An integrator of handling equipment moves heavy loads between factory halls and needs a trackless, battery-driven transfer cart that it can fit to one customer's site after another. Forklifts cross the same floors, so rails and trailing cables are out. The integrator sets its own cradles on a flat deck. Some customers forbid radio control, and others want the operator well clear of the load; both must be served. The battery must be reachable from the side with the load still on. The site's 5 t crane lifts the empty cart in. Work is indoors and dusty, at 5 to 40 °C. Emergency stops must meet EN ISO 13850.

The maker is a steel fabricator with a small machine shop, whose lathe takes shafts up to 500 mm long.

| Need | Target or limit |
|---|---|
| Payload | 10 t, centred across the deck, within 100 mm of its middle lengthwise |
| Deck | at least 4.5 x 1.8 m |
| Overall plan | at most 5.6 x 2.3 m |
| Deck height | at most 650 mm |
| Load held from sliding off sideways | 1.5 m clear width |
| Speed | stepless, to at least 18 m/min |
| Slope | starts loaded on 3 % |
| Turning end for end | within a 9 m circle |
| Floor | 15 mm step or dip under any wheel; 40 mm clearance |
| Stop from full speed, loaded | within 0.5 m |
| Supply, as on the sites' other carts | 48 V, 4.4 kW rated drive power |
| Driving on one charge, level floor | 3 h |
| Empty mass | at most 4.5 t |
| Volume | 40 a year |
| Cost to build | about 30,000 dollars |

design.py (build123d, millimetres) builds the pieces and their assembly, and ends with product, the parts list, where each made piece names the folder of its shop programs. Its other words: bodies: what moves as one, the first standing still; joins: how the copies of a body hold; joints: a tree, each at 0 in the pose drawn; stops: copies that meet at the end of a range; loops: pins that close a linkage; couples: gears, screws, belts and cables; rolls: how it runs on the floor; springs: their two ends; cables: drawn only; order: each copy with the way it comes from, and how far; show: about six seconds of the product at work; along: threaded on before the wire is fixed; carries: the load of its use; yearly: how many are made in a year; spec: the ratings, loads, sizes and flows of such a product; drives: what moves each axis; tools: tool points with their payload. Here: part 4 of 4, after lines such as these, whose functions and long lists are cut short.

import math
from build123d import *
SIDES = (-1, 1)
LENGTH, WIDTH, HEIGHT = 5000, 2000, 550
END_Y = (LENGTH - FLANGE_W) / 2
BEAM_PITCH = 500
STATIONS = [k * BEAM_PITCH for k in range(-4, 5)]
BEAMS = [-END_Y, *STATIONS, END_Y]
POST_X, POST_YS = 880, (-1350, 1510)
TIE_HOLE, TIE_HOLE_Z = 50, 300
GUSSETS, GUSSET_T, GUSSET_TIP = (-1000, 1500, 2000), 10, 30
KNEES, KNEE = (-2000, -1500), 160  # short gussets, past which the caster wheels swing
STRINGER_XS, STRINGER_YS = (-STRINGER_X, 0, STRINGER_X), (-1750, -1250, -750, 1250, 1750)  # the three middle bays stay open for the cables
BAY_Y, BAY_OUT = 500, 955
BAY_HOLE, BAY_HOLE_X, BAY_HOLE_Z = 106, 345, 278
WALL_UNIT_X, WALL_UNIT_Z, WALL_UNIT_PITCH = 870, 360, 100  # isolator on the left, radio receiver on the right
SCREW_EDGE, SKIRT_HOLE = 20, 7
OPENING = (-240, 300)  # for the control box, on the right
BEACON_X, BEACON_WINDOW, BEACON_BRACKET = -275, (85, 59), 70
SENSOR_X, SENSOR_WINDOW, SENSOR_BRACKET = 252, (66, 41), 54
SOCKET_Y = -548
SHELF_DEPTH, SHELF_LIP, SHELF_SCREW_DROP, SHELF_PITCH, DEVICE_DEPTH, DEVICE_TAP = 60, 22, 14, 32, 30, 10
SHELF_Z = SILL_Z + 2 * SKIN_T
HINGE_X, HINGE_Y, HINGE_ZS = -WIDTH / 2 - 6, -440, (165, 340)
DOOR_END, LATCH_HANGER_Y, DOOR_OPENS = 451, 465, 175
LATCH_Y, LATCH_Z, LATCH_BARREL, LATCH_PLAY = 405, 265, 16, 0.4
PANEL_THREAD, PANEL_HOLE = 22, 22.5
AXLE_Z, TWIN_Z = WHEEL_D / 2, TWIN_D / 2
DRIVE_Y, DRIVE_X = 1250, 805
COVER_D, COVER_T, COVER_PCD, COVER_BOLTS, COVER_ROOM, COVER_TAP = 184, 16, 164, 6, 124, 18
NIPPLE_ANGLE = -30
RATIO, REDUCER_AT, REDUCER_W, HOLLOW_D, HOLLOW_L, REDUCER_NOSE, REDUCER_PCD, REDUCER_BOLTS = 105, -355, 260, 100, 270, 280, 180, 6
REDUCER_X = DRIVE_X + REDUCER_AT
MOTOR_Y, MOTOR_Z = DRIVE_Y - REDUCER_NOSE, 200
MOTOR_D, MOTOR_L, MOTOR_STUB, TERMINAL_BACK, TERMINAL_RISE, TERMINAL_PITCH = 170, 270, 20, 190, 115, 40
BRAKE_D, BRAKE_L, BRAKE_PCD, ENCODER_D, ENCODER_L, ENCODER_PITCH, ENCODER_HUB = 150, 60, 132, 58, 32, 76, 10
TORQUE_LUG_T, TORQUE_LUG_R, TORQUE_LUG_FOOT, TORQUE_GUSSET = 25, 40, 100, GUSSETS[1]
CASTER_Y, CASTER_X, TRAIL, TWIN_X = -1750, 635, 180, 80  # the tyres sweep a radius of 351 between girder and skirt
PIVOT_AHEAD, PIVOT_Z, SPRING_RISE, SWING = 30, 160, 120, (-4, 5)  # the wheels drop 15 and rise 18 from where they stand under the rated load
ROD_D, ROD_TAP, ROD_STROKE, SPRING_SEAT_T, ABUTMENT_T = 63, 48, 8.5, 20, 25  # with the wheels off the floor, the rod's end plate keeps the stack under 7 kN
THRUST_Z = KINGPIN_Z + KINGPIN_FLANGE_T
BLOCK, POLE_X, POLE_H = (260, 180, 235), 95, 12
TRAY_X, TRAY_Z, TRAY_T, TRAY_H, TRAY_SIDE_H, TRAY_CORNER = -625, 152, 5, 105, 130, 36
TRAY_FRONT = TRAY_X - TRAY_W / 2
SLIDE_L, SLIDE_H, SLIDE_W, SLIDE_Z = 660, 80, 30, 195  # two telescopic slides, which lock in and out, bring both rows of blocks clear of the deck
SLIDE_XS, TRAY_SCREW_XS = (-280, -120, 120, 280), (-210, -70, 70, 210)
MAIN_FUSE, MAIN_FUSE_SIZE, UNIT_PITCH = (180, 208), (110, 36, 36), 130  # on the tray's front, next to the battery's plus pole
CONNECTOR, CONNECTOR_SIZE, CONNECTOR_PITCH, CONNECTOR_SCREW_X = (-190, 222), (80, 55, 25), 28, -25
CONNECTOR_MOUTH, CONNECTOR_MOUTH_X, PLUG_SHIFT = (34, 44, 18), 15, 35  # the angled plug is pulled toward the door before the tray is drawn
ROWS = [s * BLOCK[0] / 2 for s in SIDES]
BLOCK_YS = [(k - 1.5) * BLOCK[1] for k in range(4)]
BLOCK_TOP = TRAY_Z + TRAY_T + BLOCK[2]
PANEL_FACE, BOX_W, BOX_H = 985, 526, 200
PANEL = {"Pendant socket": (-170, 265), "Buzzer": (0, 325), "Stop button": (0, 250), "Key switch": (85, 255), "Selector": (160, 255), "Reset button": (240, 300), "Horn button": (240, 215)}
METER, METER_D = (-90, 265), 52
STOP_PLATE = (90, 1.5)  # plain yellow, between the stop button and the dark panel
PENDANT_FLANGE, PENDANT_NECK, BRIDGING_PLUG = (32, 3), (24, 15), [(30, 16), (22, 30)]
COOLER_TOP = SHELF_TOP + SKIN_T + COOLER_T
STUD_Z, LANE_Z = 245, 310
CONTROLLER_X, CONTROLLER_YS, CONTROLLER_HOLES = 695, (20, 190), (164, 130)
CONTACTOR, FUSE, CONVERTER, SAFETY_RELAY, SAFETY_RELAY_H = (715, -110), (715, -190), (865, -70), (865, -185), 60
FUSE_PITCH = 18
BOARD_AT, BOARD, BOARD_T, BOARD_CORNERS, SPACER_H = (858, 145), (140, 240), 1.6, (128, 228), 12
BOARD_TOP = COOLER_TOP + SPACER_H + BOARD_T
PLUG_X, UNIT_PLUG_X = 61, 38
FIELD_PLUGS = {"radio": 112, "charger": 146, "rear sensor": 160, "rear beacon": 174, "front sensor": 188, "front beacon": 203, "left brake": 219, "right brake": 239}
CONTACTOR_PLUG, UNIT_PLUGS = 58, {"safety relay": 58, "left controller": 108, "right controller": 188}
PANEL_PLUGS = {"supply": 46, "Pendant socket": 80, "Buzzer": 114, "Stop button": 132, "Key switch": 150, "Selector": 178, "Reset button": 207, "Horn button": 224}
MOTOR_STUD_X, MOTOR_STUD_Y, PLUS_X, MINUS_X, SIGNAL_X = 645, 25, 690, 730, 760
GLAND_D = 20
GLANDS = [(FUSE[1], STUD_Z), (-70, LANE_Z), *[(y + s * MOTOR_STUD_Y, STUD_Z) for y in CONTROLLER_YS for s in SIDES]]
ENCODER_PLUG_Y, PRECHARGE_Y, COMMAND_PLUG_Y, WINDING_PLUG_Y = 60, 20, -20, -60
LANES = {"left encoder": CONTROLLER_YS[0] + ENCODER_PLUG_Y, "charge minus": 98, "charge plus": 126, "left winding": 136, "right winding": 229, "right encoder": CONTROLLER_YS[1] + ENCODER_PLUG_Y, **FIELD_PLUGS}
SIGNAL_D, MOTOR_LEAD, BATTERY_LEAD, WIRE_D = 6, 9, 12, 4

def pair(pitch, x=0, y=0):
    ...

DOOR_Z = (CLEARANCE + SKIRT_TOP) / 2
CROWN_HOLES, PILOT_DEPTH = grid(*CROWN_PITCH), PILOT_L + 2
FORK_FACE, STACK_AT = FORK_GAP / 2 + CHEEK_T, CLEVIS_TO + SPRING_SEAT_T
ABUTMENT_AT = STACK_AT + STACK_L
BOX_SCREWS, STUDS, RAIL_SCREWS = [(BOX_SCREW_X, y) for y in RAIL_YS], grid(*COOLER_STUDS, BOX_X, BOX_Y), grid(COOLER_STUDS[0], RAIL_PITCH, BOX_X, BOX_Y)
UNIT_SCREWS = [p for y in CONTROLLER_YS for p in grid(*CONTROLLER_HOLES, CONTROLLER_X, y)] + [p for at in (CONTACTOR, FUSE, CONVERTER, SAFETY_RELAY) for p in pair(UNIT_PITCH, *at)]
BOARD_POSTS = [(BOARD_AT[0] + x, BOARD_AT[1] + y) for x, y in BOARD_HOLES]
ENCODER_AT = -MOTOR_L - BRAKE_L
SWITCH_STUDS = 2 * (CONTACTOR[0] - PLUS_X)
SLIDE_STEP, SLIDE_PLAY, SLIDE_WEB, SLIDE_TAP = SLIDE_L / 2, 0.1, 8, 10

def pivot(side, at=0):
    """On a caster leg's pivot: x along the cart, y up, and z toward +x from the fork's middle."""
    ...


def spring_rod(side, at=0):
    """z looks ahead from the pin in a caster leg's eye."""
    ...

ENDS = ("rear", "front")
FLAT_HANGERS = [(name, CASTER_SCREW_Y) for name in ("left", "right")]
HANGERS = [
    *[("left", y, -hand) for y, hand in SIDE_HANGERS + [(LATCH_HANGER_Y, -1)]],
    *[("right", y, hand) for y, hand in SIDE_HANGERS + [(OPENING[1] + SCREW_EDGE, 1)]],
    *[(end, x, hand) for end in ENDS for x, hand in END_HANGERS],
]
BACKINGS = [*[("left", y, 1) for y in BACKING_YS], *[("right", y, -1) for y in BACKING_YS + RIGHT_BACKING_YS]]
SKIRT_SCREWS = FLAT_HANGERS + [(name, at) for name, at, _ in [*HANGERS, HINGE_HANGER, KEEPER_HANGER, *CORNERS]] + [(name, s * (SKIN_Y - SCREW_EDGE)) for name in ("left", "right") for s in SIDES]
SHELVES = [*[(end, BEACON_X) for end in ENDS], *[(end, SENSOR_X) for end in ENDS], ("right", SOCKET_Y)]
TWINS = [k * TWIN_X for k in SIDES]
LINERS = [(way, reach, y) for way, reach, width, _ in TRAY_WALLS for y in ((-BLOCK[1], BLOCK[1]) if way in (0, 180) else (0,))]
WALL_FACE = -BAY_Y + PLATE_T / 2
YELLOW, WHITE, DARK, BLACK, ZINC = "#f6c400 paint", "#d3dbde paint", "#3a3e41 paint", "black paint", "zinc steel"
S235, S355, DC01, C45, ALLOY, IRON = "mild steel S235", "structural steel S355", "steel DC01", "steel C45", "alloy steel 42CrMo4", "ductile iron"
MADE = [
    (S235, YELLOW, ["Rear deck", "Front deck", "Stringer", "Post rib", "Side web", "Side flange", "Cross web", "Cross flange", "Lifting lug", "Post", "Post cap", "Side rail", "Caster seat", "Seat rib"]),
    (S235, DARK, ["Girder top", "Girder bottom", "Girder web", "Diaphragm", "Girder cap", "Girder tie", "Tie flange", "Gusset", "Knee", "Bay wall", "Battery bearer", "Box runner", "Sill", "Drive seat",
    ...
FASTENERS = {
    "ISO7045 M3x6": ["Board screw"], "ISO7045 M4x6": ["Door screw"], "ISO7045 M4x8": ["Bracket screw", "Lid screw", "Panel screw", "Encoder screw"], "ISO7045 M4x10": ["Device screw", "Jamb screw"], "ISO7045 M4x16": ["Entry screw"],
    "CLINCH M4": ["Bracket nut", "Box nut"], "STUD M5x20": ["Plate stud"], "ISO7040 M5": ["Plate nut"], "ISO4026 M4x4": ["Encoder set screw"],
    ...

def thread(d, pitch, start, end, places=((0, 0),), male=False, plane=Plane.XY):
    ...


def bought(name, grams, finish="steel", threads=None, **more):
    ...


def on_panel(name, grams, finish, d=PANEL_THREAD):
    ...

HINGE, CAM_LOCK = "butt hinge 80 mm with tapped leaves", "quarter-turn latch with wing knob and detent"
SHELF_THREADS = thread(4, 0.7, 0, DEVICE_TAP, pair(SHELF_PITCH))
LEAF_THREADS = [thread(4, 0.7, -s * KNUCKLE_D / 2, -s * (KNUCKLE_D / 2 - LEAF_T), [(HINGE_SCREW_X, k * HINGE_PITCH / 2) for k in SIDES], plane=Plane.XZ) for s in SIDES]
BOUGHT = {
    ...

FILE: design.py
    "Main fuse": bought("bolt-down fuse 160 A 80 V in a covered holder", 180, "black plastic"),
    "Branch fuses": bought("two-way fuse block 80 V with cover, fuses 10 A and 40 A", 160, "black plastic"),
    "Contactor": bought("main contactor 48 V 200 A, coil 24 V 12 W, with a make and a mirror contact of 6 A", 700, "black plastic"),
    "Motor controller": bought("four-quadrant DC motor controller 48 V 200 A, with field output, precharge, ramps, encoder, speed and limit inputs, ready contact and brake output", 1900, "aluminium"),
    "Safety relay": bought("two-channel emergency stop relay 24 V 2 W, monitored reset, contacts 6 A", 260, "yellow plastic"),
    "Converter": bought("DC-DC converter 48 V to 24 V 150 W", 650, "aluminium"),
    "Radio receiver": bought("radio remote control receiver 24 V, with two stop relays and a speed output, plastic case", 450, "#e0a020 plastic"),
    "Beacon": bought("LED warning beacon 24 V 3 W", 90, "#b01820 plastic", SHELF_THREADS),
    "Obstacle sensor": bought("laser obstacle sensor 24 V, 3 m, switching output", 110, "#2c2838 plastic", SHELF_THREADS),
    "Charging socket": bought("two-pole charging socket 48 V 50 A with a breaking auxiliary contact", 70, "grey plastic", SHELF_THREADS),
    "Stop plate": bought("plain yellow plate 90 x 1.5 for a 22 mm emergency stop button", 11, "yellow plastic"),
    "Stop button": on_panel("emergency stop button, latching, two normally closed contacts, 24 V 6 A", 70, "red plastic"),
    "Pendant socket": bought("keyed twelve-pole pendant socket 24 V", 50, "chrome", thread(PANEL_THREAD, 1.5, 0, -14, male=True) + thread(PENDANT_NECK[0], 1.5, PENDANT_FLANGE[1], PENDANT_NECK[1], male=True)),
    "Bridging plug": bought("twelve-pole bridging plug with two links, for running without the pendant", 40, "chrome", thread(PENDANT_NECK[0], 1.5, 0, PENDANT_NECK[1] - PENDANT_FLANGE[1] + 1)),
    "Buzzer": on_panel("panel buzzer 24 V 1 W", 35, "black plastic"),
    "Key switch": on_panel("key switch 24 V 6 A", 70, "chrome"),
    "Selector": on_panel("three-pole selector switch, pendant or radio, 24 V 6 A", 50, "chrome"),
    **{name: on_panel("push button 24 V 6 A", 45, "#c8c030 plastic") for name in ("Reset button", "Horn button")},
    "Charge meter": on_panel("panel voltmeter 48 V with bar graph", 90, "black plastic", METER_D),
    "Meter nut": bought("ring nut M52 x 1.5", 8, "black plastic", thread(METER_D, 1.5, 0, 6)),
    **{name: bought("thin lock nut M22 x 1.5", 10, ZINC, thread(PANEL_THREAD, 1.5, 0, 5)) for name in ("Panel nut", "Latch nut")},
    "Cable gland": bought("cable gland M20 x 1.5", 14, "grey plastic", thread(GLAND_D, 1.5, 0, -12, male=True)),
    "Gland nut": bought("gland lock nut M20 x 1.5", 3, "grey plastic", thread(GLAND_D, 1.5, 0, 5)),
    "Cable entry plate": bought("cable entry plate with strain relief, 14 ways", 110, "grey plastic"),
    "Tie grommet": bought("open grommet 50 x 8", 12, "black rubber", material="rubber EPDM"), "Bay grommet": bought("open grommet 106 x 8", 28, "black rubber", material="rubber EPDM"),
    "Board spacer": bought("hexagon spacer M3 x 12, male and female", 2, "brass", thread(3, 0.5, 0, -6, male=True) + thread(3, 0.5, SPACER_H, SPACER_H - 7)),
    "Fixed hinge leaf": bought(HINGE, 110, DARK, LEAF_THREADS[0]), "Moving hinge leaf": bought(HINGE, 100, DARK, LEAF_THREADS[1]),
    "Latch body": bought(CAM_LOCK, 45, "chrome", thread(PANEL_THREAD, 1.5, 0, -LATCH_BARREL, male=True)),
    "Latch knob": bought(CAM_LOCK, 60, "chrome", thread(5, 0.8, -LATCH_BARREL - 3.2, 8 - LATCH_BARREL - 3.2)),
    "Latch cam": bought("cranked latch cam 60 mm", 30, ZINC),
    "Deck mat": bought("anti-slip rubber mat 5 mm, 1600 x 2400, friction 0.6", 20000, "black rubber"),
    "Packing sheet": bought("packing board 6 mm", 2500, "#c9a582 paint", prop=True),
    **{name: bought("test weight 2 t", 2000000, finish, prop=True) for name, finish in (("Short test weight", "#66665f paint"), ("Long test weight", "#555a57 paint"), ("Tall test weight", "#485b5e paint"))},
}


def copies(name, count, group=0):
    """The names of a piece's copies in one of several like groups."""
    return [f"{name}-{group * count + k + 1}" for k in range(count)]


def beam(part, y):
    return f"Cross {part}-{BEAMS.index(y) + 1}"


def deck_at(y):
    return "Front deck-1" if y > 0 else "Rear deck-1"


def joined(how, names, *others):
    return [[name, other, how] for name in ([names] if isinstance(names, str) else names) for other in others]


def put(names, way=None, travel=120):
    return {"put": [names] if isinstance(names, str) else names, **({"from": way, "travel": travel} if way else {})}


def steer(names, *path):
    return {"put": names, "path": list(path)}


def group(name, *steps):
    return {"group": name, "steps": list(steps)}


UP, DOWN, AHEAD, ASTERN, LEFT, RIGHT = [0, 0, 1], [0, 0, -1], [0, 1, 0], [0, -1, 0], [-1, 0, 0], [1, 0, 0]
OUTSIDE = {"left": LEFT, "right": RIGHT, "rear": ASTERN, "front": AHEAD}
HANGER_BEAMS = {"left": "Side flange-1", "right": "Side flange-2", "rear": beam("flange", -END_Y), "front": beam("flange", END_Y)}
PANEL_HANGER = f"Hanger-{HANGERS.index(('right', OPENING[1] + SCREW_EDGE, 1)) + 1}"

# All frame joints are MIG welds: fillets, and butt welds where plates or flanges meet edge to edge, whose bevels are ground at fit-up
joins = joined("weld", "Rear deck-1", "Front deck-1")
for y in BEAMS:
    joins += joined("weld", beam("web", y), deck_at(y), "Side web-1", "Side web-2") + joined("weld", beam("flange", y), beam("web", y), "Side flange-1", "Side flange-2")
for k, y in enumerate(STRINGER_YS):
    joins += joined("weld", copies("Stringer", len(STRINGER_XS), k), deck_at(y), *[beam("web", y + s * BEAM_PITCH // 2) for s in SIDES])
for k in range(len(STATIONS)):
    for level, flange in enumerate(("Girder top", "Girder bottom")):
        joins += joined("weld", copies("Tie flange", len(STATIONS), level)[k], f"Girder tie-{k + 1}", *copies(flange, 2))
joins += [[f"{name}-{k + 1}", HANGER_BEAMS[place[0]], "weld"] for name, places in (("Hanger", HANGERS), ("Flat hanger", FLAT_HANGERS), ("Backing angle", BACKINGS)) for k, place in enumerate(places)]
joins += [[name, f"Side flange-{side}", "weld"] for name, side in zip([*copies("Corner hanger", 4), "Hinge hanger-1", "Keeper hanger-1"], (1, 2, 2, 1, 1, 2))]
joins += joined("weld", copies("Girder tie", len(STATIONS)), "Girder web-1", "Girder web-3") + joined("weld", copies("Battery bearer", 2), "Bay wall-1", "Bay wall-2")
joins += joined("weld", copies("Box runner", 2), "Girder web-4", "Sill-1") + joined("press", copies("Plate stud", len(STUDS)), "Control box-1")
joins += joined("weld", copies("Drive guard", 2), *copies("Girder bottom", 2)) + joined("weld", "Sill-1", "Keeper hanger-1", PANEL_HANGER)
joins += [[f"Tie grommet-{k}", f"Girder tie-{k}", "snap"] for k in range(1, len(STATIONS) + 1)] + [[f"Bay grommet-{k}", f"Bay wall-{k + 2}", "snap"] for k in (1, 2)]
joins += joined("glue", copies("Tray liner", len(LINERS)), "Battery tray-1") + joined("glue", "Deck mat-1", "Rear deck-1") + joined("glue", "Deck mat-2", "Front deck-1")
joins += joined("rests", "Packing sheet-1", "Deck mat-1") + joined("rests", "Packing sheet-2", "Deck mat-1", "Deck mat-2")
joins += [[upper, lower, "rests"] for stack in (["Packing sheet-1", *copies("Short test weight", 2)], ["Packing sheet-2", "Long test weight-1", "Tall test weight-1"]) for lower, upper in zip(stack, stack[1:])]

TWIN_NAMES = ("outer caster wheel", "inner caster wheel")
bodies = {"frame": ["Rear deck-1"]}
joints, stops, loops, springs, couples, drives, girders, running_gear = [], [], [], [], [], [], [], []

for i, (s, side) in enumerate(zip(SIDES, ("left", "right"))):
    def one(name):
        return f"{name}-{i + 1}"

    def own(name, count):
        return copies(name, count, i)

    out, inward = [s, 0, 0], [-s, 0, 0]
    (inner_web, outer_web), cheeks, pivot_bushes = own("Girder web", 2), own("Fork cheek", 2), own("Pivot bush", 2)
    housings, seals, spacers, sleeves, sleeve_nuts, axle_inners, axle_outers = [
        own(name, 2) for name in ("Bearing housing", "Housing seal", "Wheel spacer", "Adapter sleeve", "Sleeve nut", "Axle bearing inner ring", "Axle bearing outer ring")]
    twins, twin_tyres, twin_bands, tubes, collars = [own(name, 2) for name in ("Caster wheel", "Caster tyre", "Caster tyre band", "Distance tube", "Caster collar")]
    wheel_inners, wheel_outers, cover_bolts, gussets = own("Wheel bearing inner ring", 4), own("Wheel bearing outer ring", 4), own("Cover bolt", 2 * COVER_BOLTS), own("Gusset", len(GUSSETS))

    joins += joined("weld", one("Side web"), "Rear deck-1", "Front deck-1", one("Side flange"))
    # The diaphragms take the pull of the gussets, so each is welded to both webs, down to its foot, before the bottom closes the girder.
    joins += joined("weld", [inner_web, outer_web], one("Girder top"), one("Girder bottom")) + joined("weld", own("Diaphragm", len(STATIONS)), inner_web, outer_web, one("Girder top"))
    joins += joined("weld", own("Girder cap", 2), inner_web, outer_web) + joined("weld", one("Girder top"), *[beam("flange", y) for y in BEAMS])
    for name, y in zip(gussets + own("Knee", len(KNEES)) + own("Bay wall", 2), (*GUSSETS, *KNEES, -BAY_Y, BAY_Y)):
        joins += joined("weld", name, outer_web, beam("flange", y))
    joins += joined("weld", one("Drive seat"), one("Side flange"), *[beam("flange", DRIVE_Y + k * BEAM_PITCH // 2) for k in SIDES], *own("Shear stop", 2))
    joins += joined("weld", one("Torque lug"), gussets[GUSSETS.index(TORQUE_GUSSET)], beam("flange", TORQUE_GUSSET))
    joins += joined("weld", one("Caster seat"), *[beam("web", CASTER_Y + k * BEAM_PITCH // 2) for k in SIDES]) + joined("weld", own("Seat rib", 2), "Rear deck-1", *[beam("web", CASTER_Y + k * BEAM_PITCH // 2) for k in SIDES])
    joins += joined("weld", own("Lifting lug", 2), one("Side web"), one("Side flange"))
    joins += joined("weld", one("Post rib"), "Rear deck-1", one("Side web"), copies("Stringer", len(STRINGER_XS), 1)[2 * i])
    for post_name, cap_name, y in zip(own("Post", 2), own("Post cap", 2), POST_YS):
        joins += joined("weld", post_name, deck_at(y), cap_name)
    joins += joined("weld", one("Side rail"), "Rear deck-1", "Front deck-1", *own("Post", 2))
    joins += joined("weld", cheeks, one("Fork crown"), one("Spring abutment")) + joined("weld", one("Leg hub"), one("Fork leg"))
    joins += joined("press", pivot_bushes, one("Leg hub")) + joined("press", one("Eye bush"), one("Fork leg")) + joined("press", one("Clevis pin"), one("Spring rod"))
    # The nuts draw the adapter sleeves tight between bearing and axle, and the V-ring is stretched over its seat
    joins += joined("press", [one("Drive wheel"), *sleeves], one("Drive axle")) + joined("press", one("Tyre band"), one("Drive wheel")) + [[a, b, "press"] for a, b in zip(axle_inners, sleeves)]
    joins += [[a, b, "press"] for a, b in (*zip(seals, housings), (one("Cover seal"), one("Seal cover")), (one("Torque bush"), one("Torque arm")), (one("Taper bearing cup"), one("Caster plate")),
                                           (one("Thrust bearing rollers"), one("Kingpin")), (one("Swivel seal"), one("Thrust bearing rollers")), (one("Brake disc"), one("Motor rotor")))]

    bodies[f"{side} wheel"] = [*map(one, ("Drive wheel", "Tyre", "Tyre band", "Drive axle", "Wheel key", "Reducer key", "Reducer output", "End plate", "Axle bolt")), *spacers, *sleeves, *sleeve_nuts, *axle_inners]
    bodies[f"{side} rotor"] = [*map(one, ("Motor rotor", "Motor key", "Brake key", "Reducer input", "Brake disc", "Encoder disc", "Encoder set screw"))]
    bodies[f"{side} fork"] = [*map(one, ("Fork crown", "Spring abutment", "Pivot pin", "Axle holder", "Kingpin", "Thrust bearing rollers", "Swivel seal", "Taper bearing cone", "Kingpin tab washer", "Kingpin nut")),
                              *cheeks, *own("Holder bolt", 2), *own("Crown screw", len(CROWN_HOLES))]
    bodies[f"{side} fork leg"] = [*map(one, ("Fork leg", "Leg hub", "Eye bush", "Caster axle", "Caster tab washer", "Caster nut")), *pivot_bushes, *collars, *tubes, *wheel_inners]
    bodies[f"{side} spring rod"] = [*map(one, ("Spring rod", "Clevis pin", "Spring seat", "Caster spring", "Rod plate", "Rod bolt"))]
    joints += [
        {"name": f"{side} wheel", "type": "hinge", "on": "frame", "moves": f"{side} wheel", "at": [s * DRIVE_X, DRIVE_Y, AXLE_Z], "axis": LEFT},
        {"name": f"{side} rotor", "type": "hinge", "on": "frame", "moves": f"{side} rotor", "at": [s * REDUCER_X, MOTOR_Y, MOTOR_Z], "axis": AHEAD},
        {"name": f"{side} swivel", "type": "hinge", "on": "frame", "moves": f"{side} fork", "at": [s * CASTER_X, CASTER_Y, THRUST_Z], "axis": UP},
        {"name": f"{side} suspension", "type": "hinge", "on": f"{side} fork", "moves": f"{side} fork leg", "at": list(pivot(s).position), "axis": LEFT, "range": list(SWING)},
        {"name": f"{side} spring rod", "type": "hinge", "on": f"{side} fork leg", "moves": f"{side} spring rod", "at": list(spring_rod(s).position), "axis": LEFT},
    ]
    loops.append({"between": [f"{side} fork", f"{side} spring rod"], "type": "slot", "at": list(spring_rod(s, ABUTMENT_AT + ABUTMENT_T / 2).position), "axis": LEFT, "along": AHEAD})
    springs.append({"copy": one("Caster spring"), "from": [f"{side} spring rod", list(spring_rod(s, STACK_AT).position)], "to": [f"{side} fork", list(spring_rod(s, ABUTMENT_AT).position)]})
    stops += [{"joint": f"{side} suspension", "at": at, "between": [*map(one, names)]} for at, names in zip(SWING, (("Rod plate", "Spring abutment"), ("Fork leg", "Fork crown")))]
    for k, twin in enumerate(TWIN_NAMES):
        name, rings = f"{side} {twin}", list(zip(wheel_inners, wheel_outers))[2 * k:2 * k + 2]
        bodies[name] = [twins[k], twin_tyres[k], twin_bands[k], *[outer for _, outer in rings]]
        joins += joined("press", bodies[name][2:], twins[k])
        joints.append({"name": name, "type": "hinge", "on": f"{side} fork leg", "moves": name, "at": [s * (CASTER_X - TWINS[k]), CASTER_Y - TRAIL, TWIN_Z], "axis": LEFT})
        running_gear.append(group(name, put(twins[k]), put([twin_tyres[k], twin_bands[k]], out, 170), put(list(rings[0]), out), put(tubes[k], inward), put(list(rings[1]), inward)))
    couples.append({"follows": f"{side} rotor", "drive": f"{side} wheel", "ratio": RATIO, "between": [one("Reducer input"), one("Reducer output")], "unit": True})
    # Through 105:1 at 90 %, the motor's 14 N m give 1,320 N m up to 1,500 rpm, and 1,000 in its weakened field at 1,970 rpm, which is 20.6 m/min; its 37.5 N m at 147 A give 3,540.
    # With 10 t, starting up 2 degrees asks 890 N m. While the casters swing round, a turn on the spot asks 2,050 at a friction of 0.7 and 2,700 at 1; with the load 270 aft, after reversing, 2,450 and 3,250.
    drives.append({"joint": f"{side} wheel", "by": [one("Motor stator"), one("Motor rotor")], "rated": 1000, "peak": 3500, "speed": 112, "brake": True})

    girders.append(group(f"{side} girder", put(one("Girder top")), put(inner_web, DOWN), put(own("Diaphragm", len(STATIONS)), out, 160), put(outer_web, out),
                         put(own("Girder cap", 2)[0], [0, -1, -1]), put(own("Girder cap", 2)[1], [0, 1, -1]), put(one("Girder bottom"), DOWN)))
    running_gear += [
        group(f"{side} wheel set", put(one("Drive axle")), put(one("Wheel key"), [0, s, 0], 60), put(one("Drive wheel"), out, 270), put([one("Tyre"), one("Tyre band")], out, 280), put(spacers[0], out), put(spacers[1], inward, 410)),
        group(f"{side} outer housing", put(housings[0]), put(seals[0], inward), put(own("Grease nipple", 2)[0], [0, s * math.cos(math.radians(NIPPLE_ANGLE)), math.sin(math.radians(NIPPLE_ANGLE))], 30)),
        group(f"{side} inner housing", put(housings[1]), put(seals[1], out), put(own("Grease nipple", 2)[1], [0, -s * math.cos(math.radians(NIPPLE_ANGLE)), math.sin(math.radians(NIPPLE_ANGLE))], 30)),
        group(f"{side} seal cover", put(one("Seal cover")), put(one("Cover seal"), inward)),
        group(f"{side} torque arm", put(one("Torque arm")), put(one("Torque bush"), out)),
        group(f"{side} motor", put([one("Motor stator"), one("Motor rotor")]), put(one("Motor key"), LEFT, 130), put(one("Brake key"), RIGHT, 130), put([one("Brake magnet"), one("Brake disc")], ASTERN), put(own("Brake screw", 3), ASTERN),
              put([one("Encoder case"), one("Encoder disc")], ASTERN), put(own("Encoder screw", 2), ASTERN), put(one("Encoder set screw"), DOWN)),
        group(f"{side} gearmotor", put([one("Reducer case"), one("Reducer output"), one("Reducer input")]), put(f"@{side} motor", ASTERN), put(own("Motor bolt", 4), ASTERN, 50),
              put(f"@{side} torque arm", out), put(own("Arm bolt", REDUCER_BOLTS), out)),
        group(f"{side} drive unit", put(f"@{side} wheel set"),
              put(sleeves[0], out), put(f"@{side} outer housing", out), put([axle_inners[0], axle_outers[0]], out), put(sleeve_nuts[0], out), put(one("Blind cover"), out), put(cover_bolts[:COVER_BOLTS], out),
              put(sleeves[1], inward, 390), put(f"@{side} inner housing", inward, 390), put([axle_inners[1], axle_outers[1]], inward, 390), put(sleeve_nuts[1], inward, 390),
              put(f"@{side} seal cover", inward, 390), put(cover_bolts[COVER_BOLTS:], inward),
              put(one("Reducer key"), [0, s, 0], 60), put(f"@{side} gearmotor", inward, 290), put(one("End plate"), inward), put(one("Axle bolt"), inward)),
        put(f"@{side} drive unit", DOWN, 420), put(own("Housing washer", 4), DOWN, 320), put(own("Housing bolt", 4), DOWN, 380), put(one("Torque washer"), out, 30), put(one("Torque bolt"), out, 140),
        group(f"{side} fork", put(one("Fork crown")), put(cheeks, DOWN), put(one("Spring abutment"), AHEAD)),
        group(f"{side} fork leg", put(one("Fork leg")), put(one("Leg hub"), RIGHT), put(pivot_bushes[0], LEFT), put([pivot_bushes[1], one("Eye bush")], RIGHT),
              put(one("Spring rod"), AHEAD), put(one("Clevis pin"), RIGHT, 150), put(one("Spring seat"), AHEAD, 170), put(one("Caster spring"), AHEAD, 170)),
        # The cup is pressed in while the plate lies on the bed of the press; the cone slides onto the kingpin later.
        group(f"{side} caster plate", put(one("Caster plate")), put(one("Taper bearing cup"), UP), put(one("Swivel nipple"), ASTERN, 30)),
        group(f"{side} caster", put(f"@{side} fork"), put(one("Kingpin"), UP), put(own("Crown screw", len(CROWN_HOLES)), DOWN, 260), put([one("Thrust bearing rollers"), one("Thrust bearing washer")], UP), put(one("Swivel seal"), UP),
              put(f"@{side} caster plate", UP), put(one("Taper bearing cone"), UP), put(one("Kingpin tab washer"), UP), put(one("Kingpin nut"), UP),
              put(f"@{side} fork leg", ASTERN, 400), put(one("Pivot pin"), RIGHT, 220), put(one("Axle holder"), [0, 1, 1], 20), put(own("Holder bolt", 2), RIGHT), put(one("Rod plate"), AHEAD), put(one("Rod bolt"), AHEAD)),
        put(f"@{side} caster", DOWN, 420), put(own("Caster washer", 4), DOWN, 320), put(own("Caster bolt", 4), DOWN, 420),
        group(f"{side} caster axle", put(one("Caster axle")), put(f"@{side} {TWIN_NAMES[0]}", inward, 290), put(collars[0], inward, 200)),
        put(f"@{side} caster axle", out, 520), *[steer([name], [-s * 130, 0, 0], [0, 0, -320]) for name in (collars[1], f"@{side} {TWIN_NAMES[1]}", one("Caster tab washer"), one("Caster nut"))],
    ]

bodies["door"] = ["Battery door-1", *copies("Moving hinge leaf", 2), *copies("Door screw", 4), "Latch body-1", "Latch nut-1"]
bodies["latch"] = ["Latch knob-1", "Latch cam-1", "Cam screw-1"]
joints += [
    {"name": "door", "type": "hinge", "on": "frame", "moves": "door", "at": [HINGE_X, HINGE_Y, DOOR_Z], "axis": UP, "range": [0, DOOR_OPENS], "after": {"latch": 90}},
    {"name": "latch", "type": "hinge", "on": "door", "moves": "latch", "at": [-WIDTH / 2, LATCH_Y, LATCH_Z], "axis": LEFT, "range": [0, 90], "holds_by": ["Latch knob-1", "Latch body-1"]},
]

TRAY_SCREWS, SLIDE_BOLTS = len(TRAY_SCREW_XS), len(SLIDE_XS)
bodies["battery plug"], bodies["rear slide"], bodies["front slide"] = ["Battery plug-1"], ["Slide middle-1"], ["Slide middle-2"]
bodies["tray"] = ["Battery tray-1", "Tray handle-1", "Main fuse-1", "Battery socket-1", *[name for kind, count in (
    ("Battery block", 8), ("Tray liner", len(LINERS)), ("Battery strap", 2), ("Strap screw", 4), ("Handle screw", 2), ("Fuse screw", 2), ("Socket screw", 2), ("Slide runner", 2), ("Tray screw", 2 * TRAY_SCREWS)) for name in copies(kind, count)]]
DRAWER, OPEN = {"type": "slide", "at": [TRAY_X, 0, SLIDE_Z], "axis": LEFT, "range": [0, SLIDE_STEP]}, {"latch": 90, "door": DOOR_OPENS}
# The tray's first 330 draw out the middle member of one slide; the other's follows, and the last 330 run in the inner members of both.
joints += [
    {"name": "battery plug", "type": "slide", "on": "tray", "moves": "battery plug", "at": [TRAY_FRONT - CONNECTOR_SIZE[2], *CONNECTOR], "axis": LEFT, "range": [0, CONNECTOR_MOUTH[2] + 5],
     "comes_out": True, "after": OPEN, "holds_by": ["Battery plug-1", "Battery socket-1"]},  # its sprung contacts hold it in
    {"name": "rear slide", "on": "frame", "moves": "rear slide", **DRAWER, "after": OPEN, "holds_by": ["Slide middle-1", "Slide base-1"]},
    {"name": "front slide", "on": "frame", "moves": "front slide", **DRAWER, "after": {**OPEN, "rear slide": SLIDE_STEP}, "holds_by": ["Slide middle-2", "Slide base-2"]},
    {"name": "tray", "on": "rear slide", "moves": "tray", **DRAWER, "after": {**OPEN, "rear slide": SLIDE_STEP, "front slide": SLIDE_STEP}, "holds_by": ["Slide runner-1", "Slide middle-1"]},
]


def skirt_screws(name):
    return [f"Skirt screw-{2 * k + j}" for k, place in enumerate(SKIRT_SCREWS) if place[0] == name for j in (1, 2)]


SHELF_SETS = [("Beacon skirt-1", "Beacon bracket-1", "Beacon-1"), ("Beacon skirt-2", "Beacon bracket-2", "Beacon-2"), ("Sensor skirt-1", "Sensor bracket-1", "Obstacle sensor-1"),
              ("Sensor skirt-2", "Sensor bracket-2", "Obstacle sensor-2"), ("Socket skirt-1", "Sensor bracket-3", "Charging socket-1")]
joins += joined("press", copies("Box nut", 12), "Control box-1") + [join for k, names in enumerate(SHELF_SETS) for join in joined("press", copies("Bracket nut", 2, k), names[0])]
ALL_HANGERS = copies("Hanger", len(HANGERS))
# The frame is welded upside down, on its deck.
order = [
    put("Rear deck-1"), put("Front deck-1", AHEAD), put(copies("Side web", 2), DOWN), put(copies("Cross web", len(BEAMS)), DOWN), put(copies("Seat rib", 4) + copies("Stringer", len(STRINGER_XS) * len(STRINGER_YS)), DOWN), put(copies("Caster seat", 2) + copies("Post rib", 2), DOWN),
    put(copies("Cross flange", len(BEAMS)), DOWN), put(copies("Side flange", 2), DOWN), put(copies("Lifting lug", 2), LEFT), put(copies("Lifting lug", 2, 1), RIGHT),
    *girders, put("@left girder", DOWN), put(copies("Tie flange", len(STATIONS)), DOWN), put(copies("Girder tie", len(STATIONS)), RIGHT, 1300), put("@right girder", RIGHT, 920), put(copies("Tie flange", len(STATIONS), 1), DOWN),
    put(copies("Drive seat", 2), DOWN), put(copies("Shear stop", 4), DOWN),
    *[put(copies("Gusset", len(GUSSETS), k) + copies("Knee", len(KNEES), k) + copies("Bay wall", 2, k), way, 760) for k, way in enumerate((LEFT, RIGHT))],
    put(copies("Torque lug", 2), DOWN, 320), put(copies("Battery bearer", 2), DOWN), put(copies("Drive guard", 2), DOWN),
    put(ALL_HANGERS[::2], DOWN), put(ALL_HANGERS[1::2], DOWN), put([*copies("Flat hanger", 2), *copies("Corner hanger", 4), "Hinge hanger-1", "Keeper hanger-1", *copies("Backing angle", len(BACKINGS))], DOWN),
    steer(["Box runner-1"], [0, 60, 0], [760, 0, 0]), steer(["Box runner-2"], [0, -60, 0], [760, 0, 0]), put("Sill-1", DOWN),
    put(copies("Post", 4), UP), put(copies("Post cap", 4), UP), put(copies("Side rail", 2), UP),
    *running_gear,
    put(copies("Tie grommet", len(STATIONS)) + copies("Bay grommet", 2), AHEAD, 30), steer(["Isolator-1"], [0, 80, 0], [-220, 0, 0]), steer(["Radio receiver-1"], [0, 80, 0], [0, 0, -350]), put(copies("Wall screw", 4), AHEAD),
    group("battery", put("Battery tray-1"), put(["Tray handle-1", "Main fuse-1", "Battery socket-1"], LEFT), put(copies("Handle screw", 2), RIGHT, 30), put(copies("Fuse screw", 2) + copies("Socket screw", 2), LEFT),
          *[step for k, (way, back) in enumerate(((ASTERN, AHEAD), (AHEAD, ASTERN))) for step in (
              put([f"Slide {member}-{k + 1}" for member in ("base", "middle", "runner")], way), put(copies("Tray screw", TRAY_SCREWS, k), back, 30), put(f"Slide carrier-{k + 1}", way),
              put(copies("Slide washer", SLIDE_BOLTS, k), way), put(copies("Slide bolt", SLIDE_BOLTS, k), way))],
          put(copies("Tray liner", len(LINERS)), UP, 140), *[put(name, UP, 260) for name in copies("Battery block", 8)],
          put(copies("Battery strap", 2), UP, 260), put(copies("Strap screw", 2), ASTERN), put(copies("Strap screw", 2, 1), AHEAD)),
    put("@battery", LEFT, 760), put(copies("Carrier washer", 4), DOWN), put(copies("Carrier bolt", 4), DOWN), put("Battery plug-1", LEFT, 150),
    group("control box", put("Control box-1"), put(copies("Box nut", 2), AHEAD, 20), put(copies("Box nut", 2, 1), ASTERN, 20), put(copies("Box nut", 4, 1), RIGHT, 20), put(copies("Box nut", 4, 2), LEFT, 20),
          put(copies("Plate stud", len(STUDS)), DOWN, 30), put("Cooling plate-1", UP, 220), put(copies("Plate nut", len(STUDS)), UP, 220), put(copies("Box rail", 2), DOWN), put(copies("Rail screw", len(RAIL_SCREWS)), UP, 220),
          put([*copies("Motor controller", 2), "Contactor-1", "Branch fuses-1", "Converter-1", "Safety relay-1"], UP, 220),
          put(copies("Unit screw", len(UNIT_SCREWS)), UP, 220), put(copies("Board spacer", len(BOARD_POSTS)), UP, 220), put("Relay board-1", UP, 220), put(copies("Board screw", len(BOARD_POSTS)), UP, 220),
          put([*copies("Cable gland", len(GLANDS)), "Cable entry plate-1"], LEFT), put(copies("Gland nut", len(GLANDS)), RIGHT, 15), put(copies("Entry screw", 4), LEFT),
          put("Box cover-1", UP, 220), put(copies("Lid screw", 2), ASTERN), put(copies("Lid screw", 2, 1), AHEAD)),
    put("@control box", RIGHT, 680), put(copies("Box stop", 2) + copies("Box washer", 2), DOWN), put(copies("Box stop screw", 2) + copies("Box screw", 2), DOWN),
    group("control panel", put("Control panel-1"), put("Stop plate-1", RIGHT), put([f"{name}-1" for name in (*PANEL, "Charge meter")], RIGHT), put([*copies("Panel nut", len(PANEL)), "Meter nut-1"], LEFT, 60)),
    put("@control panel", RIGHT), put(copies("Panel screw", 4), RIGHT), put("Bridging plug-1", RIGHT),
    group("door", put("Battery door-1"), put(copies("Fixed hinge leaf", 2) + copies("Moving hinge leaf", 2), ASTERN), put(copies("Door screw", 4), AHEAD), put(["Latch body-1", "Latch knob-1"], LEFT), put("Latch nut-1", RIGHT)),
    put("@door", LEFT), put(copies("Jamb screw", 4), ASTERN, 12), *[steer([name], [110, 0, 0], [0, 27, 0], [0, 0, -250]) for name in ("Latch cam-1", "Cam screw-1")],
    *[group(sheet, put(sheet), put(copies("Bracket nut", 2, k), [-v for v in OUTSIDE[place[0]]], 20), put(holder, OUTSIDE[place[0]]), put(copies("Bracket screw", 2, k), OUTSIDE[place[0]]), put(device, UP), put(copies("Device screw", 2, k), DOWN, 30))
      for k, ((sheet, holder, device), place) in enumerate(zip(SHELF_SETS, SHELVES))],
    *[put(f"@{names[0]}", OUTSIDE[place[0]]) for names, place in zip(SHELF_SETS, SHELVES)],
    put(["Caster skirt-1", "Drive skirt-1", "Hinge skirt-1", "Latch skirt-1"], LEFT), put(["Caster skirt-2", "Drive skirt-2", "Panel skirt-1"], RIGHT),
    *[put(skirt_screws(name), way) for name, way in OUTSIDE.items()], put("Box keeper-1", RIGHT), put(copies("Keeper screw", 2), RIGHT),
    put(copies("Deck mat", 2), UP), put(copies("Packing sheet", 2), UP), put(["Short test weight-1", "Long test weight-1"], UP), put(["Short test weight-2", "Tall test weight-1"], UP),
]


def cable(d, colour, *corners, on="frame", starts_on=None):
    """A cable on a body, in straight runs with bends of three and a quarter diameters."""
    points = [Vector(*p) for p in corners]
    ways = [(b - a).normalized() for a, b in zip(points, points[1:])]
    through = [(starts_on or on, points[0], ways[0])]
    for at, before, after in zip(points[1:], ways, ways[1:]):
        reach = 3.25 * d * math.tan(math.radians(before.get_angle(after)) / 2)
        through += [(on, at - before * reach, before), (on, at + after * reach, after)]
    through.append((on, points[-1], ways[-1]))
    return {"d": d, "finish": f"{colour} rubber", "through": [[body, [round(v, 2) for v in p], [round(v, 3) for v in way]] for body, p, way in through]}


# Rails and what hangs on them
#   48 V, 225 Ah battery, 35 mm2, both poles isolated from the frame: 160 A fuse and connector on the tray, isolator, contactor, both motor controllers, and back through the connector.
#   Each controller is set to 147 A in its armature (3,540 N m, inside the gearbox's 3,700) for 10 s, then to 55 A, and to 75 A from the battery. It has two 16 mm2 motor leads, 2 x 1.5 mm2 to the field winding (8 A) and a screened encoder cable.
#   48 V behind the isolator: a 40 A fuse to the charging socket (6 mm2, 30 A, from a separate charger), and a 10 A fuse to the converter, the charge meter and both controllers' precharge inputs.
#   24 V, 6 A from the converter to the relay board. The key wakes the controllers; each fills its DC link through its own resistor, then closes its ready contact.
#   The safety relay is fed through the key and the charging socket's contact. Its two channels run in series through the panel's stop button, the pendant's stop button and the receiver's stop relays.
#   Both wired stops work in either mode; a bridging plug takes the pendant's place when that is put away. The selector feeds the keys of pendant or receiver, and bridges the receiver's relays only while that is switched off.
#   It resets only while the contactor's mirror contact shows it open. Its output feeds the contactor's coil (0.5 A) through both ready contacts and both brakes' release switches, and the contactor's make contact enables both controllers and feeds their brake outputs.
#   So any stop button, a pulled pendant, a lost radio link, a latched hand release or a fault in either controller drops the contactor and both brake coils; a key that is held at the restart is ignored until it has been let go.
#   The coils of brakes and contactor are clamped at 43 V, by a diode and a suppressor in series: a brake's current is gone in 0.05 to 0.08 s, within 30 of travel.
#   Each controller opens its own brake (1.7 A) once its motor has torque, ramps at 0.3 m/s2, brakes electrically, and lets the brake fall at rest. While a brake is open, beacons and buzzer run.
#   The knob on pendant or transmitter sets the speed from 0 to 20.6 m/min, under each controller's limit inputs: 100 % with travel and full, 60 % with travel alone (the inner wheel in a bend), 20 % with neither.
#   Ahead and back each pass the obstacle sensor of their end. A turn on the spot has a key of its own, needs both ends clear, starts only with both brakes shut, and runs at 20 %: 0.33 m/s at the tail.
#   Thin cables are two to twelve cores of 0.25 to 1.5 mm2, with a keyed plug at the board. Behind the control box each cable hangs in a loop from a tie under the deck, so that it stays off the floor and the box can be drawn out to its stops while wired.
#   Poles and studs wear insulating boots, the panel's leads have 300 of slack, and between the grommets the cables lie in split conduit, tied every 300
POLE_Z, OVER_Z, PLUG_Z = BLOCK_TOP + POLE_H / 2 + 1, 480, BOARD_TOP + 8
LOOP_X, LOOP_TOP, LOOP_DIP, LOOP_LOW, LOOP_W, LOOP_BACK = 525, 505, 300, 155, 50, 420
LEAD_TIE_X, MOTOR_TIE, MOTOR_TIE_STEP, MOTOR_TIED_L = 500, (485, 65), (10, 40), 240  # where the battery's and the motors' leads are tied under the deck
(FRONT_POLE, FRONT_INNER), (REAR_INNER, REAR_POLE) = [[x for x, _ in pair(2 * POLE_X, TRAY_X + row)] for row in ROWS]
ISOLATOR_X, ISOLATOR_Y = -WALL_UNIT_X + 38, WALL_FACE + 30
FIELD_X, UNIT_X, PANEL_X, DEVICE_BACK = BOARD_AT[0] - PLUG_X, BOARD_AT[0] - UNIT_PLUG_X, BOARD_AT[0] + PLUG_X, PANEL_FACE - 45
PLUS_STUD, MINUS_STUD = (PLUS_X, FUSE[1], STUD_Z), (MINUS_X, CONTROLLER_YS[0], STUD_Z)
CONVERTER_FUSE, CHARGE_FUSE = [(FUSE[0] + SWITCH_STUDS / 2, FUSE[1] + s * FUSE_PITCH / 2, STUD_Z) for s in SIDES]
PRECHARGE = [(SIGNAL_X, y + PRECHARGE_Y) for y in CONTROLLER_YS]
CONVERTER_TOP = COOLER_TOP + 38
FUSE_X, CONNECTOR_X, PLUG_LEAD_X = TRAY_FRONT - MAIN_FUSE_SIZE[2] / 2, TRAY_FRONT - CONNECTOR_SIZE[2] / 2, TRAY_FRONT - 1.5 * CONNECTOR_SIZE[2]
FUSE_OUT, FUSE_IN = [y for y, _ in pair(MAIN_FUSE_SIZE[0], MAIN_FUSE[0])]
SOCKET_END, PLUG_END = CONNECTOR[0] + CONNECTOR_SIZE[0] / 2, CONNECTOR[0] - CONNECTOR_SIZE[0] / 2 - PLUG_SHIFT
PLUS_Z, MINUS_Z = [z for z, _ in pair(CONNECTOR_PITCH, CONNECTOR[1])]


def to_board(name):
    """From a plug on the board up to its lane."""
    return [(FIELD_X, FIELD_PLUGS[name], PLUG_Z), (FIELD_X, FIELD_PLUGS[name], LANE_Z)]


def loop(y, x, z):
    """From the entry plate through its slack up to a tie under the deck, then over and down to a run along the girder."""
    middle, tie = LOOP_X - LOOP_W, LOOP_X - 2 * LOOP_W
    return [(LOOP_X, y, LANE_Z), (LOOP_X, y, LOOP_TOP), (middle, y, LOOP_TOP), (middle, y, LOOP_DIP), (tie, y, LOOP_DIP), (tie, y, OVER_Z), (x, y, OVER_Z), (x, y, z)]


def lead_loop(y, z, *tie):
    """From a tie under the deck down between the box's runners, back and up to a gland."""
    return [(*tie, OVER_Z), (*tie, LOOP_LOW), (LOOP_BACK, tie[1], LOOP_LOW), (LOOP_BACK, y, z)]


# Neighbouring blocks are turned end for end, and the current snakes from row to row through all eight, so that the two ends lie at the tray's front, 540 apart.
cables = [cable(10, "black", (FRONT_INNER, y, POLE_Z), (REAR_INNER, y, POLE_Z), on="tray") for y in BLOCK_YS]
cables += [cable(10, "black", (x, y, POLE_Z), (x, y + BLOCK[1], POLE_Z), on="tray") for x, y in zip((REAR_POLE, FRONT_POLE, REAR_POLE), BLOCK_YS)]
cables += [
    cable(BATTERY_LEAD, "red", (FRONT_POLE, BLOCK_YS[3], POLE_Z), (FUSE_X - 20, FUSE_IN + 55, POLE_Z), (FUSE_X, FUSE_IN + 55, MAIN_FUSE[1]), (FUSE_X, FUSE_IN, MAIN_FUSE[1]), on="tray"),
    cable(BATTERY_LEAD, "red", (FUSE_X, FUSE_OUT, MAIN_FUSE[1]), (CONNECTOR_X, SOCKET_END, PLUS_Z), on="tray"),
    cable(BATTERY_LEAD, "black", (FRONT_POLE, BLOCK_YS[0], POLE_Z), (CONNECTOR_X, CONNECTOR[0], POLE_Z), (CONNECTOR_X, SOCKET_END + 50, POLE_Z),
          (CONNECTOR_X, SOCKET_END + 50, MINUS_Z), (CONNECTOR_X, SOCKET_END, MINUS_Z), on="tray"),
    cable(BATTERY_LEAD, "red", (PLUG_LEAD_X, PLUG_END, PLUS_Z), (PLUG_LEAD_X, -310, PLUS_Z), (-910, -360, 275), (-895, ISOLATOR_Y, 275), (-895, ISOLATOR_Y, WALL_UNIT_Z - 38), starts_on="battery plug"),
    cable(BATTERY_LEAD, "red", (ISOLATOR_X, ISOLATOR_Y, WALL_UNIT_Z - 16), (-600, ISOLATOR_Y, WALL_UNIT_Z - 16), (-480, -420, OVER_Z), *lead_loop(FUSE[1], STUD_Z, LEAD_TIE_X, -145), PLUS_STUD),
    cable(BATTERY_LEAD, "black", (PLUG_LEAD_X, PLUG_END, MINUS_Z), (PLUG_LEAD_X, -300, MINUS_Z), (PLUG_LEAD_X, -400, 340), (-760, -400, OVER_Z), *lead_loop(*GLANDS[1], LEAD_TIE_X, -105),
          (MINUS_X, *GLANDS[1]), (*MINUS_STUD[:2], LANE_Z), MINUS_STUD, starts_on="battery plug"),
    cable(BATTERY_LEAD, "red", PLUS_STUD, (CONTACTOR[0] + SWITCH_STUDS / 2, CONTACTOR[1], STUD_Z)),
    *[cable(BATTERY_LEAD, "red", (PLUS_X, a, STUD_Z), (PLUS_X, b, STUD_Z)) for a, b in zip((CONTACTOR[1], *CONTROLLER_YS), CONTROLLER_YS)],
    cable(BATTERY_LEAD, "black", MINUS_STUD, (MINUS_X, CONTROLLER_YS[1], STUD_Z)),
    cable(WIRE_D, "red", CONVERTER_FUSE, (830, CONVERTER_FUSE[1], STUD_Z), (830, -130, STUD_Z), (830, -130, CONVERTER_TOP)),
    cable(WIRE_D, "red", CONVERTER_FUSE, (778, CONVERTER_FUSE[1], 270), (778, PRECHARGE[0][1] - 20, 270), (*PRECHARGE[0], STUD_Z)),
    cable(WIRE_D, "red", (*PRECHARGE[0], STUD_Z), (778, PRECHARGE[0][1] + 20, 255), (778, PRECHARGE[1][1] - 20, 255), (*PRECHARGE[1], STUD_Z)),
    cable(WIRE_D, "black", MINUS_STUD, (750, -40, 262), (830, -110, 262), (830, -110, CONVERTER_TOP)),
    cable(SIGNAL_D, "grey", (890, -10, CONVERTER_TOP), (890, -10, 228), (PANEL_X, PANEL_PLUGS["supply"], 228), (PANEL_X, PANEL_PLUGS["supply"], PLUG_Z)),
    cable(SIGNAL_D, "grey", (860, METER[0], CONVERTER_TOP), (860, *METER), (DEVICE_BACK, *METER)),
    cable(SIGNAL_D, "grey", (FIELD_X, CONTACTOR_PLUG, PLUG_Z), (FIELD_X, CONTACTOR_PLUG, 225), (FIELD_X - 3, CONTACTOR[1] + 15, 225), (CONTACTOR[0] + 55, CONTACTOR[1], 225)),
    cable(SIGNAL_D, "grey", (UNIT_X, UNIT_PLUGS["safety relay"], PLUG_Z), (UNIT_X, UNIT_PLUGS["safety relay"], 255), (850, SAFETY_RELAY[1], 255), (850, SAFETY_RELAY[1], COOLER_TOP + SAFETY_RELAY_H)),
    cable(SIGNAL_D, "grey", *to_board("radio"), *loop(LANES["radio"], BAY_HOLE_X + 28, 360), (BAY_HOLE_X + 28, -410, 360), (WALL_UNIT_X - 100, ISOLATOR_Y, WALL_UNIT_Z), (WALL_UNIT_X - 40, ISOLATOR_Y, WALL_UNIT_Z)),
]
for k, (name, (y, z)) in enumerate(PANEL.items()):
    plug = PANEL_PLUGS[name]
    rise = [(PANEL_X, plug, 235 + 2 * k)] * (abs(y - plug) > 25)
    cables.append(cable(SIGNAL_D, "grey", (PANEL_X, plug, PLUG_Z), *rise, (PANEL_X, y if rise else plug, z), (DEVICE_BACK + STOP_PLATE[1] * (name == "Stop button"), y, z)))
for k, (lane, colour, stud) in enumerate((("charge minus", "black", MINUS_STUD), ("charge plus", "red", CHARGE_FUSE), ("charger", "grey", None))):
    y, x, pole = LANES[lane], BAY_HOLE_X + 14 * (1 - k), SOCKET_Y + 14 * (1 - k)
    in_the_box = [stud, (stud[0] - 40 * k - 20, stud[1] + 10, 290 + 45 * k), (630, y, LANE_Z + 20 * k), (590, y, LANE_Z)] if stud else to_board(lane)
    cables.append(cable(SIGNAL_D, colour, *in_the_box, *loop(y, x, 360), (x, -130, 360), (x, -420, BAY_HOLE_Z), (x, pole, BAY_HOLE_Z), (880, pole, SHELF_Z + 10), (WIDTH / 2 - DEVICE_DEPTH - 26, pole, SHELF_Z + 10)))
for way, end in zip(SIDES, ENDS):
    for k, (device, x, back, rise) in enumerate((("sensor", SENSOR_X, 20, 15), ("beacon", BEACON_X, 25, 6))):
        y, run, z = LANES[f"{end} {device}"], 8 * way * (2 * k - 1), SHELF_Z + rise
        cables.append(cable(SIGNAL_D, "grey", *to_board(f"{end} {device}"), *loop(y, run, TIE_HOLE_Z),
                            (run, way * 2150, TIE_HOLE_Z), (run, way * 2390, z), (-way * x, way * 2390, z), (-way * x, way * (LENGTH / 2 - DEVICE_DEPTH - back), z)))

for i, (s, side) in enumerate(zip(SIDES, ("left", "right"))):
    x, y = s * REDUCER_X, CONTROLLER_YS[i]
    runs = [BAY_HOLE_X - 21 + 14 * (2 * i + k) for k in (0, 1)]  # side by side through the bay wall
    for k, colour in enumerate(("red", "black")):
        lane, stud = y + SIDES[k] * MOTOR_STUD_Y, (x + SIDES[k] * TERMINAL_PITCH / 2, MOTOR_Y - TERMINAL_BACK, MOTOR_Z + TERMINAL_RISE)
        tie_x, tie_y = [first + (2 * i + k) * step for first, step in zip(MOTOR_TIE, MOTOR_TIE_STEP)]
        down = tie_y + MOTOR_TIED_L
        hanging = [*lead_loop(lane, STUD_Z, tie_x, tie_y)[::-1], (tie_x, down, OVER_Z), (tie_x, down, STUD_Z), (runs[k], down, STUD_Z)]
        onward = [(runs[k], 560, STUD_Z), (runs[k] + 20 * k, 620, stud[2]), (stud[0], 700, stud[2])] if s > 0 else [(runs[k], 620 + 16 * k, STUD_Z), (runs[k], 620 + 16 * k, OVER_Z), (stud[0], 704 + 16 * k, OVER_Z), (stud[0], 704 + 16 * k, stud[2])]
        cables.append(cable(MOTOR_LEAD, colour, (MOTOR_STUD_X, lane, STUD_Z), *hanging, *onward, stud))
    plugs = {"encoder": [(SIGNAL_X, y + ENCODER_PLUG_Y, STUD_Z), (SIGNAL_X, y + ENCODER_PLUG_Y, LANE_Z)], "brake": to_board(f"{side} brake")}
    for k, (device, at, r) in enumerate((("encoder", MOTOR_Y + ENCODER_AT - 18, ENCODER_D / 2), ("brake", MOTOR_Y + ENCODER_AT + 16, BRAKE_D / 2))[::-s]):
        onward = [(runs[k], 540, LANE_Z), (x, at - 45, 360), (x, at, 360)] if s > 0 else [(runs[k], 575 + 14 * k, LANE_Z), (runs[k], 575 + 14 * k, OVER_Z), (x, at, OVER_Z)]
        cables.append(cable(SIGNAL_D, "grey", *plugs[device], *loop(LANES[f"{side} {device}"], runs[k], LANE_Z), *onward, (x, at, MOTOR_Z + r)))
    lane, run, box_y, box_top = LANES[f"{side} winding"], BAY_HOLE_X + 38 * s, MOTOR_Y - TERMINAL_BACK + 50, MOTOR_Z + TERMINAL_RISE + 22
    in_the_box = [(SIGNAL_X, y + WINDING_PLUG_Y, STUD_Z), (SIGNAL_X, y + WINDING_PLUG_Y, 348), (640, lane, 348), (585, lane, LANE_Z)]
    cables.append(cable(SIGNAL_D, "black", *in_the_box, *loop(lane, run, BAY_HOLE_Z), (run, 562, BAY_HOLE_Z), (run, 562, LOOP_TOP), (x, box_y, LOOP_TOP), (x, box_y, box_top)))
    plug = UNIT_PLUGS[f"{side} controller"]
    cables.append(cable(SIGNAL_D, "grey", (UNIT_X, plug, PLUG_Z), (UNIT_X, plug, 280), (SIGNAL_X, y + COMMAND_PLUG_Y, 280), (SIGNAL_X, y + COMMAND_PLUG_Y, STUD_Z)))

product = {
    "name": "Trackless battery transfer cart, 10 t",
    "yearly": 40,
    "pieces": {
        **{name: {"folder": name.lower().replace(" ", "_"), "material": material, "finish": finish} for material, finish, names in MADE for name in names},
        "Rod plate": {"folder": "end_plate", "material": C45, "finish": "blackened steel"},
        **{name: {"bought": size} for size, names in FASTENERS.items() for name in names},
        **BOUGHT,
    },
    "bodies": bodies,
    "joins": joins,
    "joints": joints,
    "stops": stops,
    "loops": loops,
    "springs": springs,
    "couples": couples,
    "drives": drives,
    "rolls": {"along": AHEAD, "wheels": [[f"{side} {wheel}", tyre] for i, side in enumerate(("left", "right")) for wheel, tyre in (("wheel", f"Tyre-{i + 1}"), *zip(TWIN_NAMES, copies("Caster tyre", 2, i)))]},
    "tools": [{"on": "Front deck-1", "at": [0, 0, HEIGHT], "payload_kg": 10000}],
    "carries": [{"on": ["Rear deck-1", "Front deck-1"], "newtons": 98100}],
    "cables": cables,
    "order": order,
    "show": [
        {"move": {"roll": 1000}, "seconds": 3},
        {"move": {"left swivel": 180, "right swivel": -180}, "seconds": 1},
        {"move": {"roll": 0}, "seconds": 3},
    ],
    "spec": {"grams": 3900000, "volts": 48, "watts": 4400, "run_hours": 3},
}
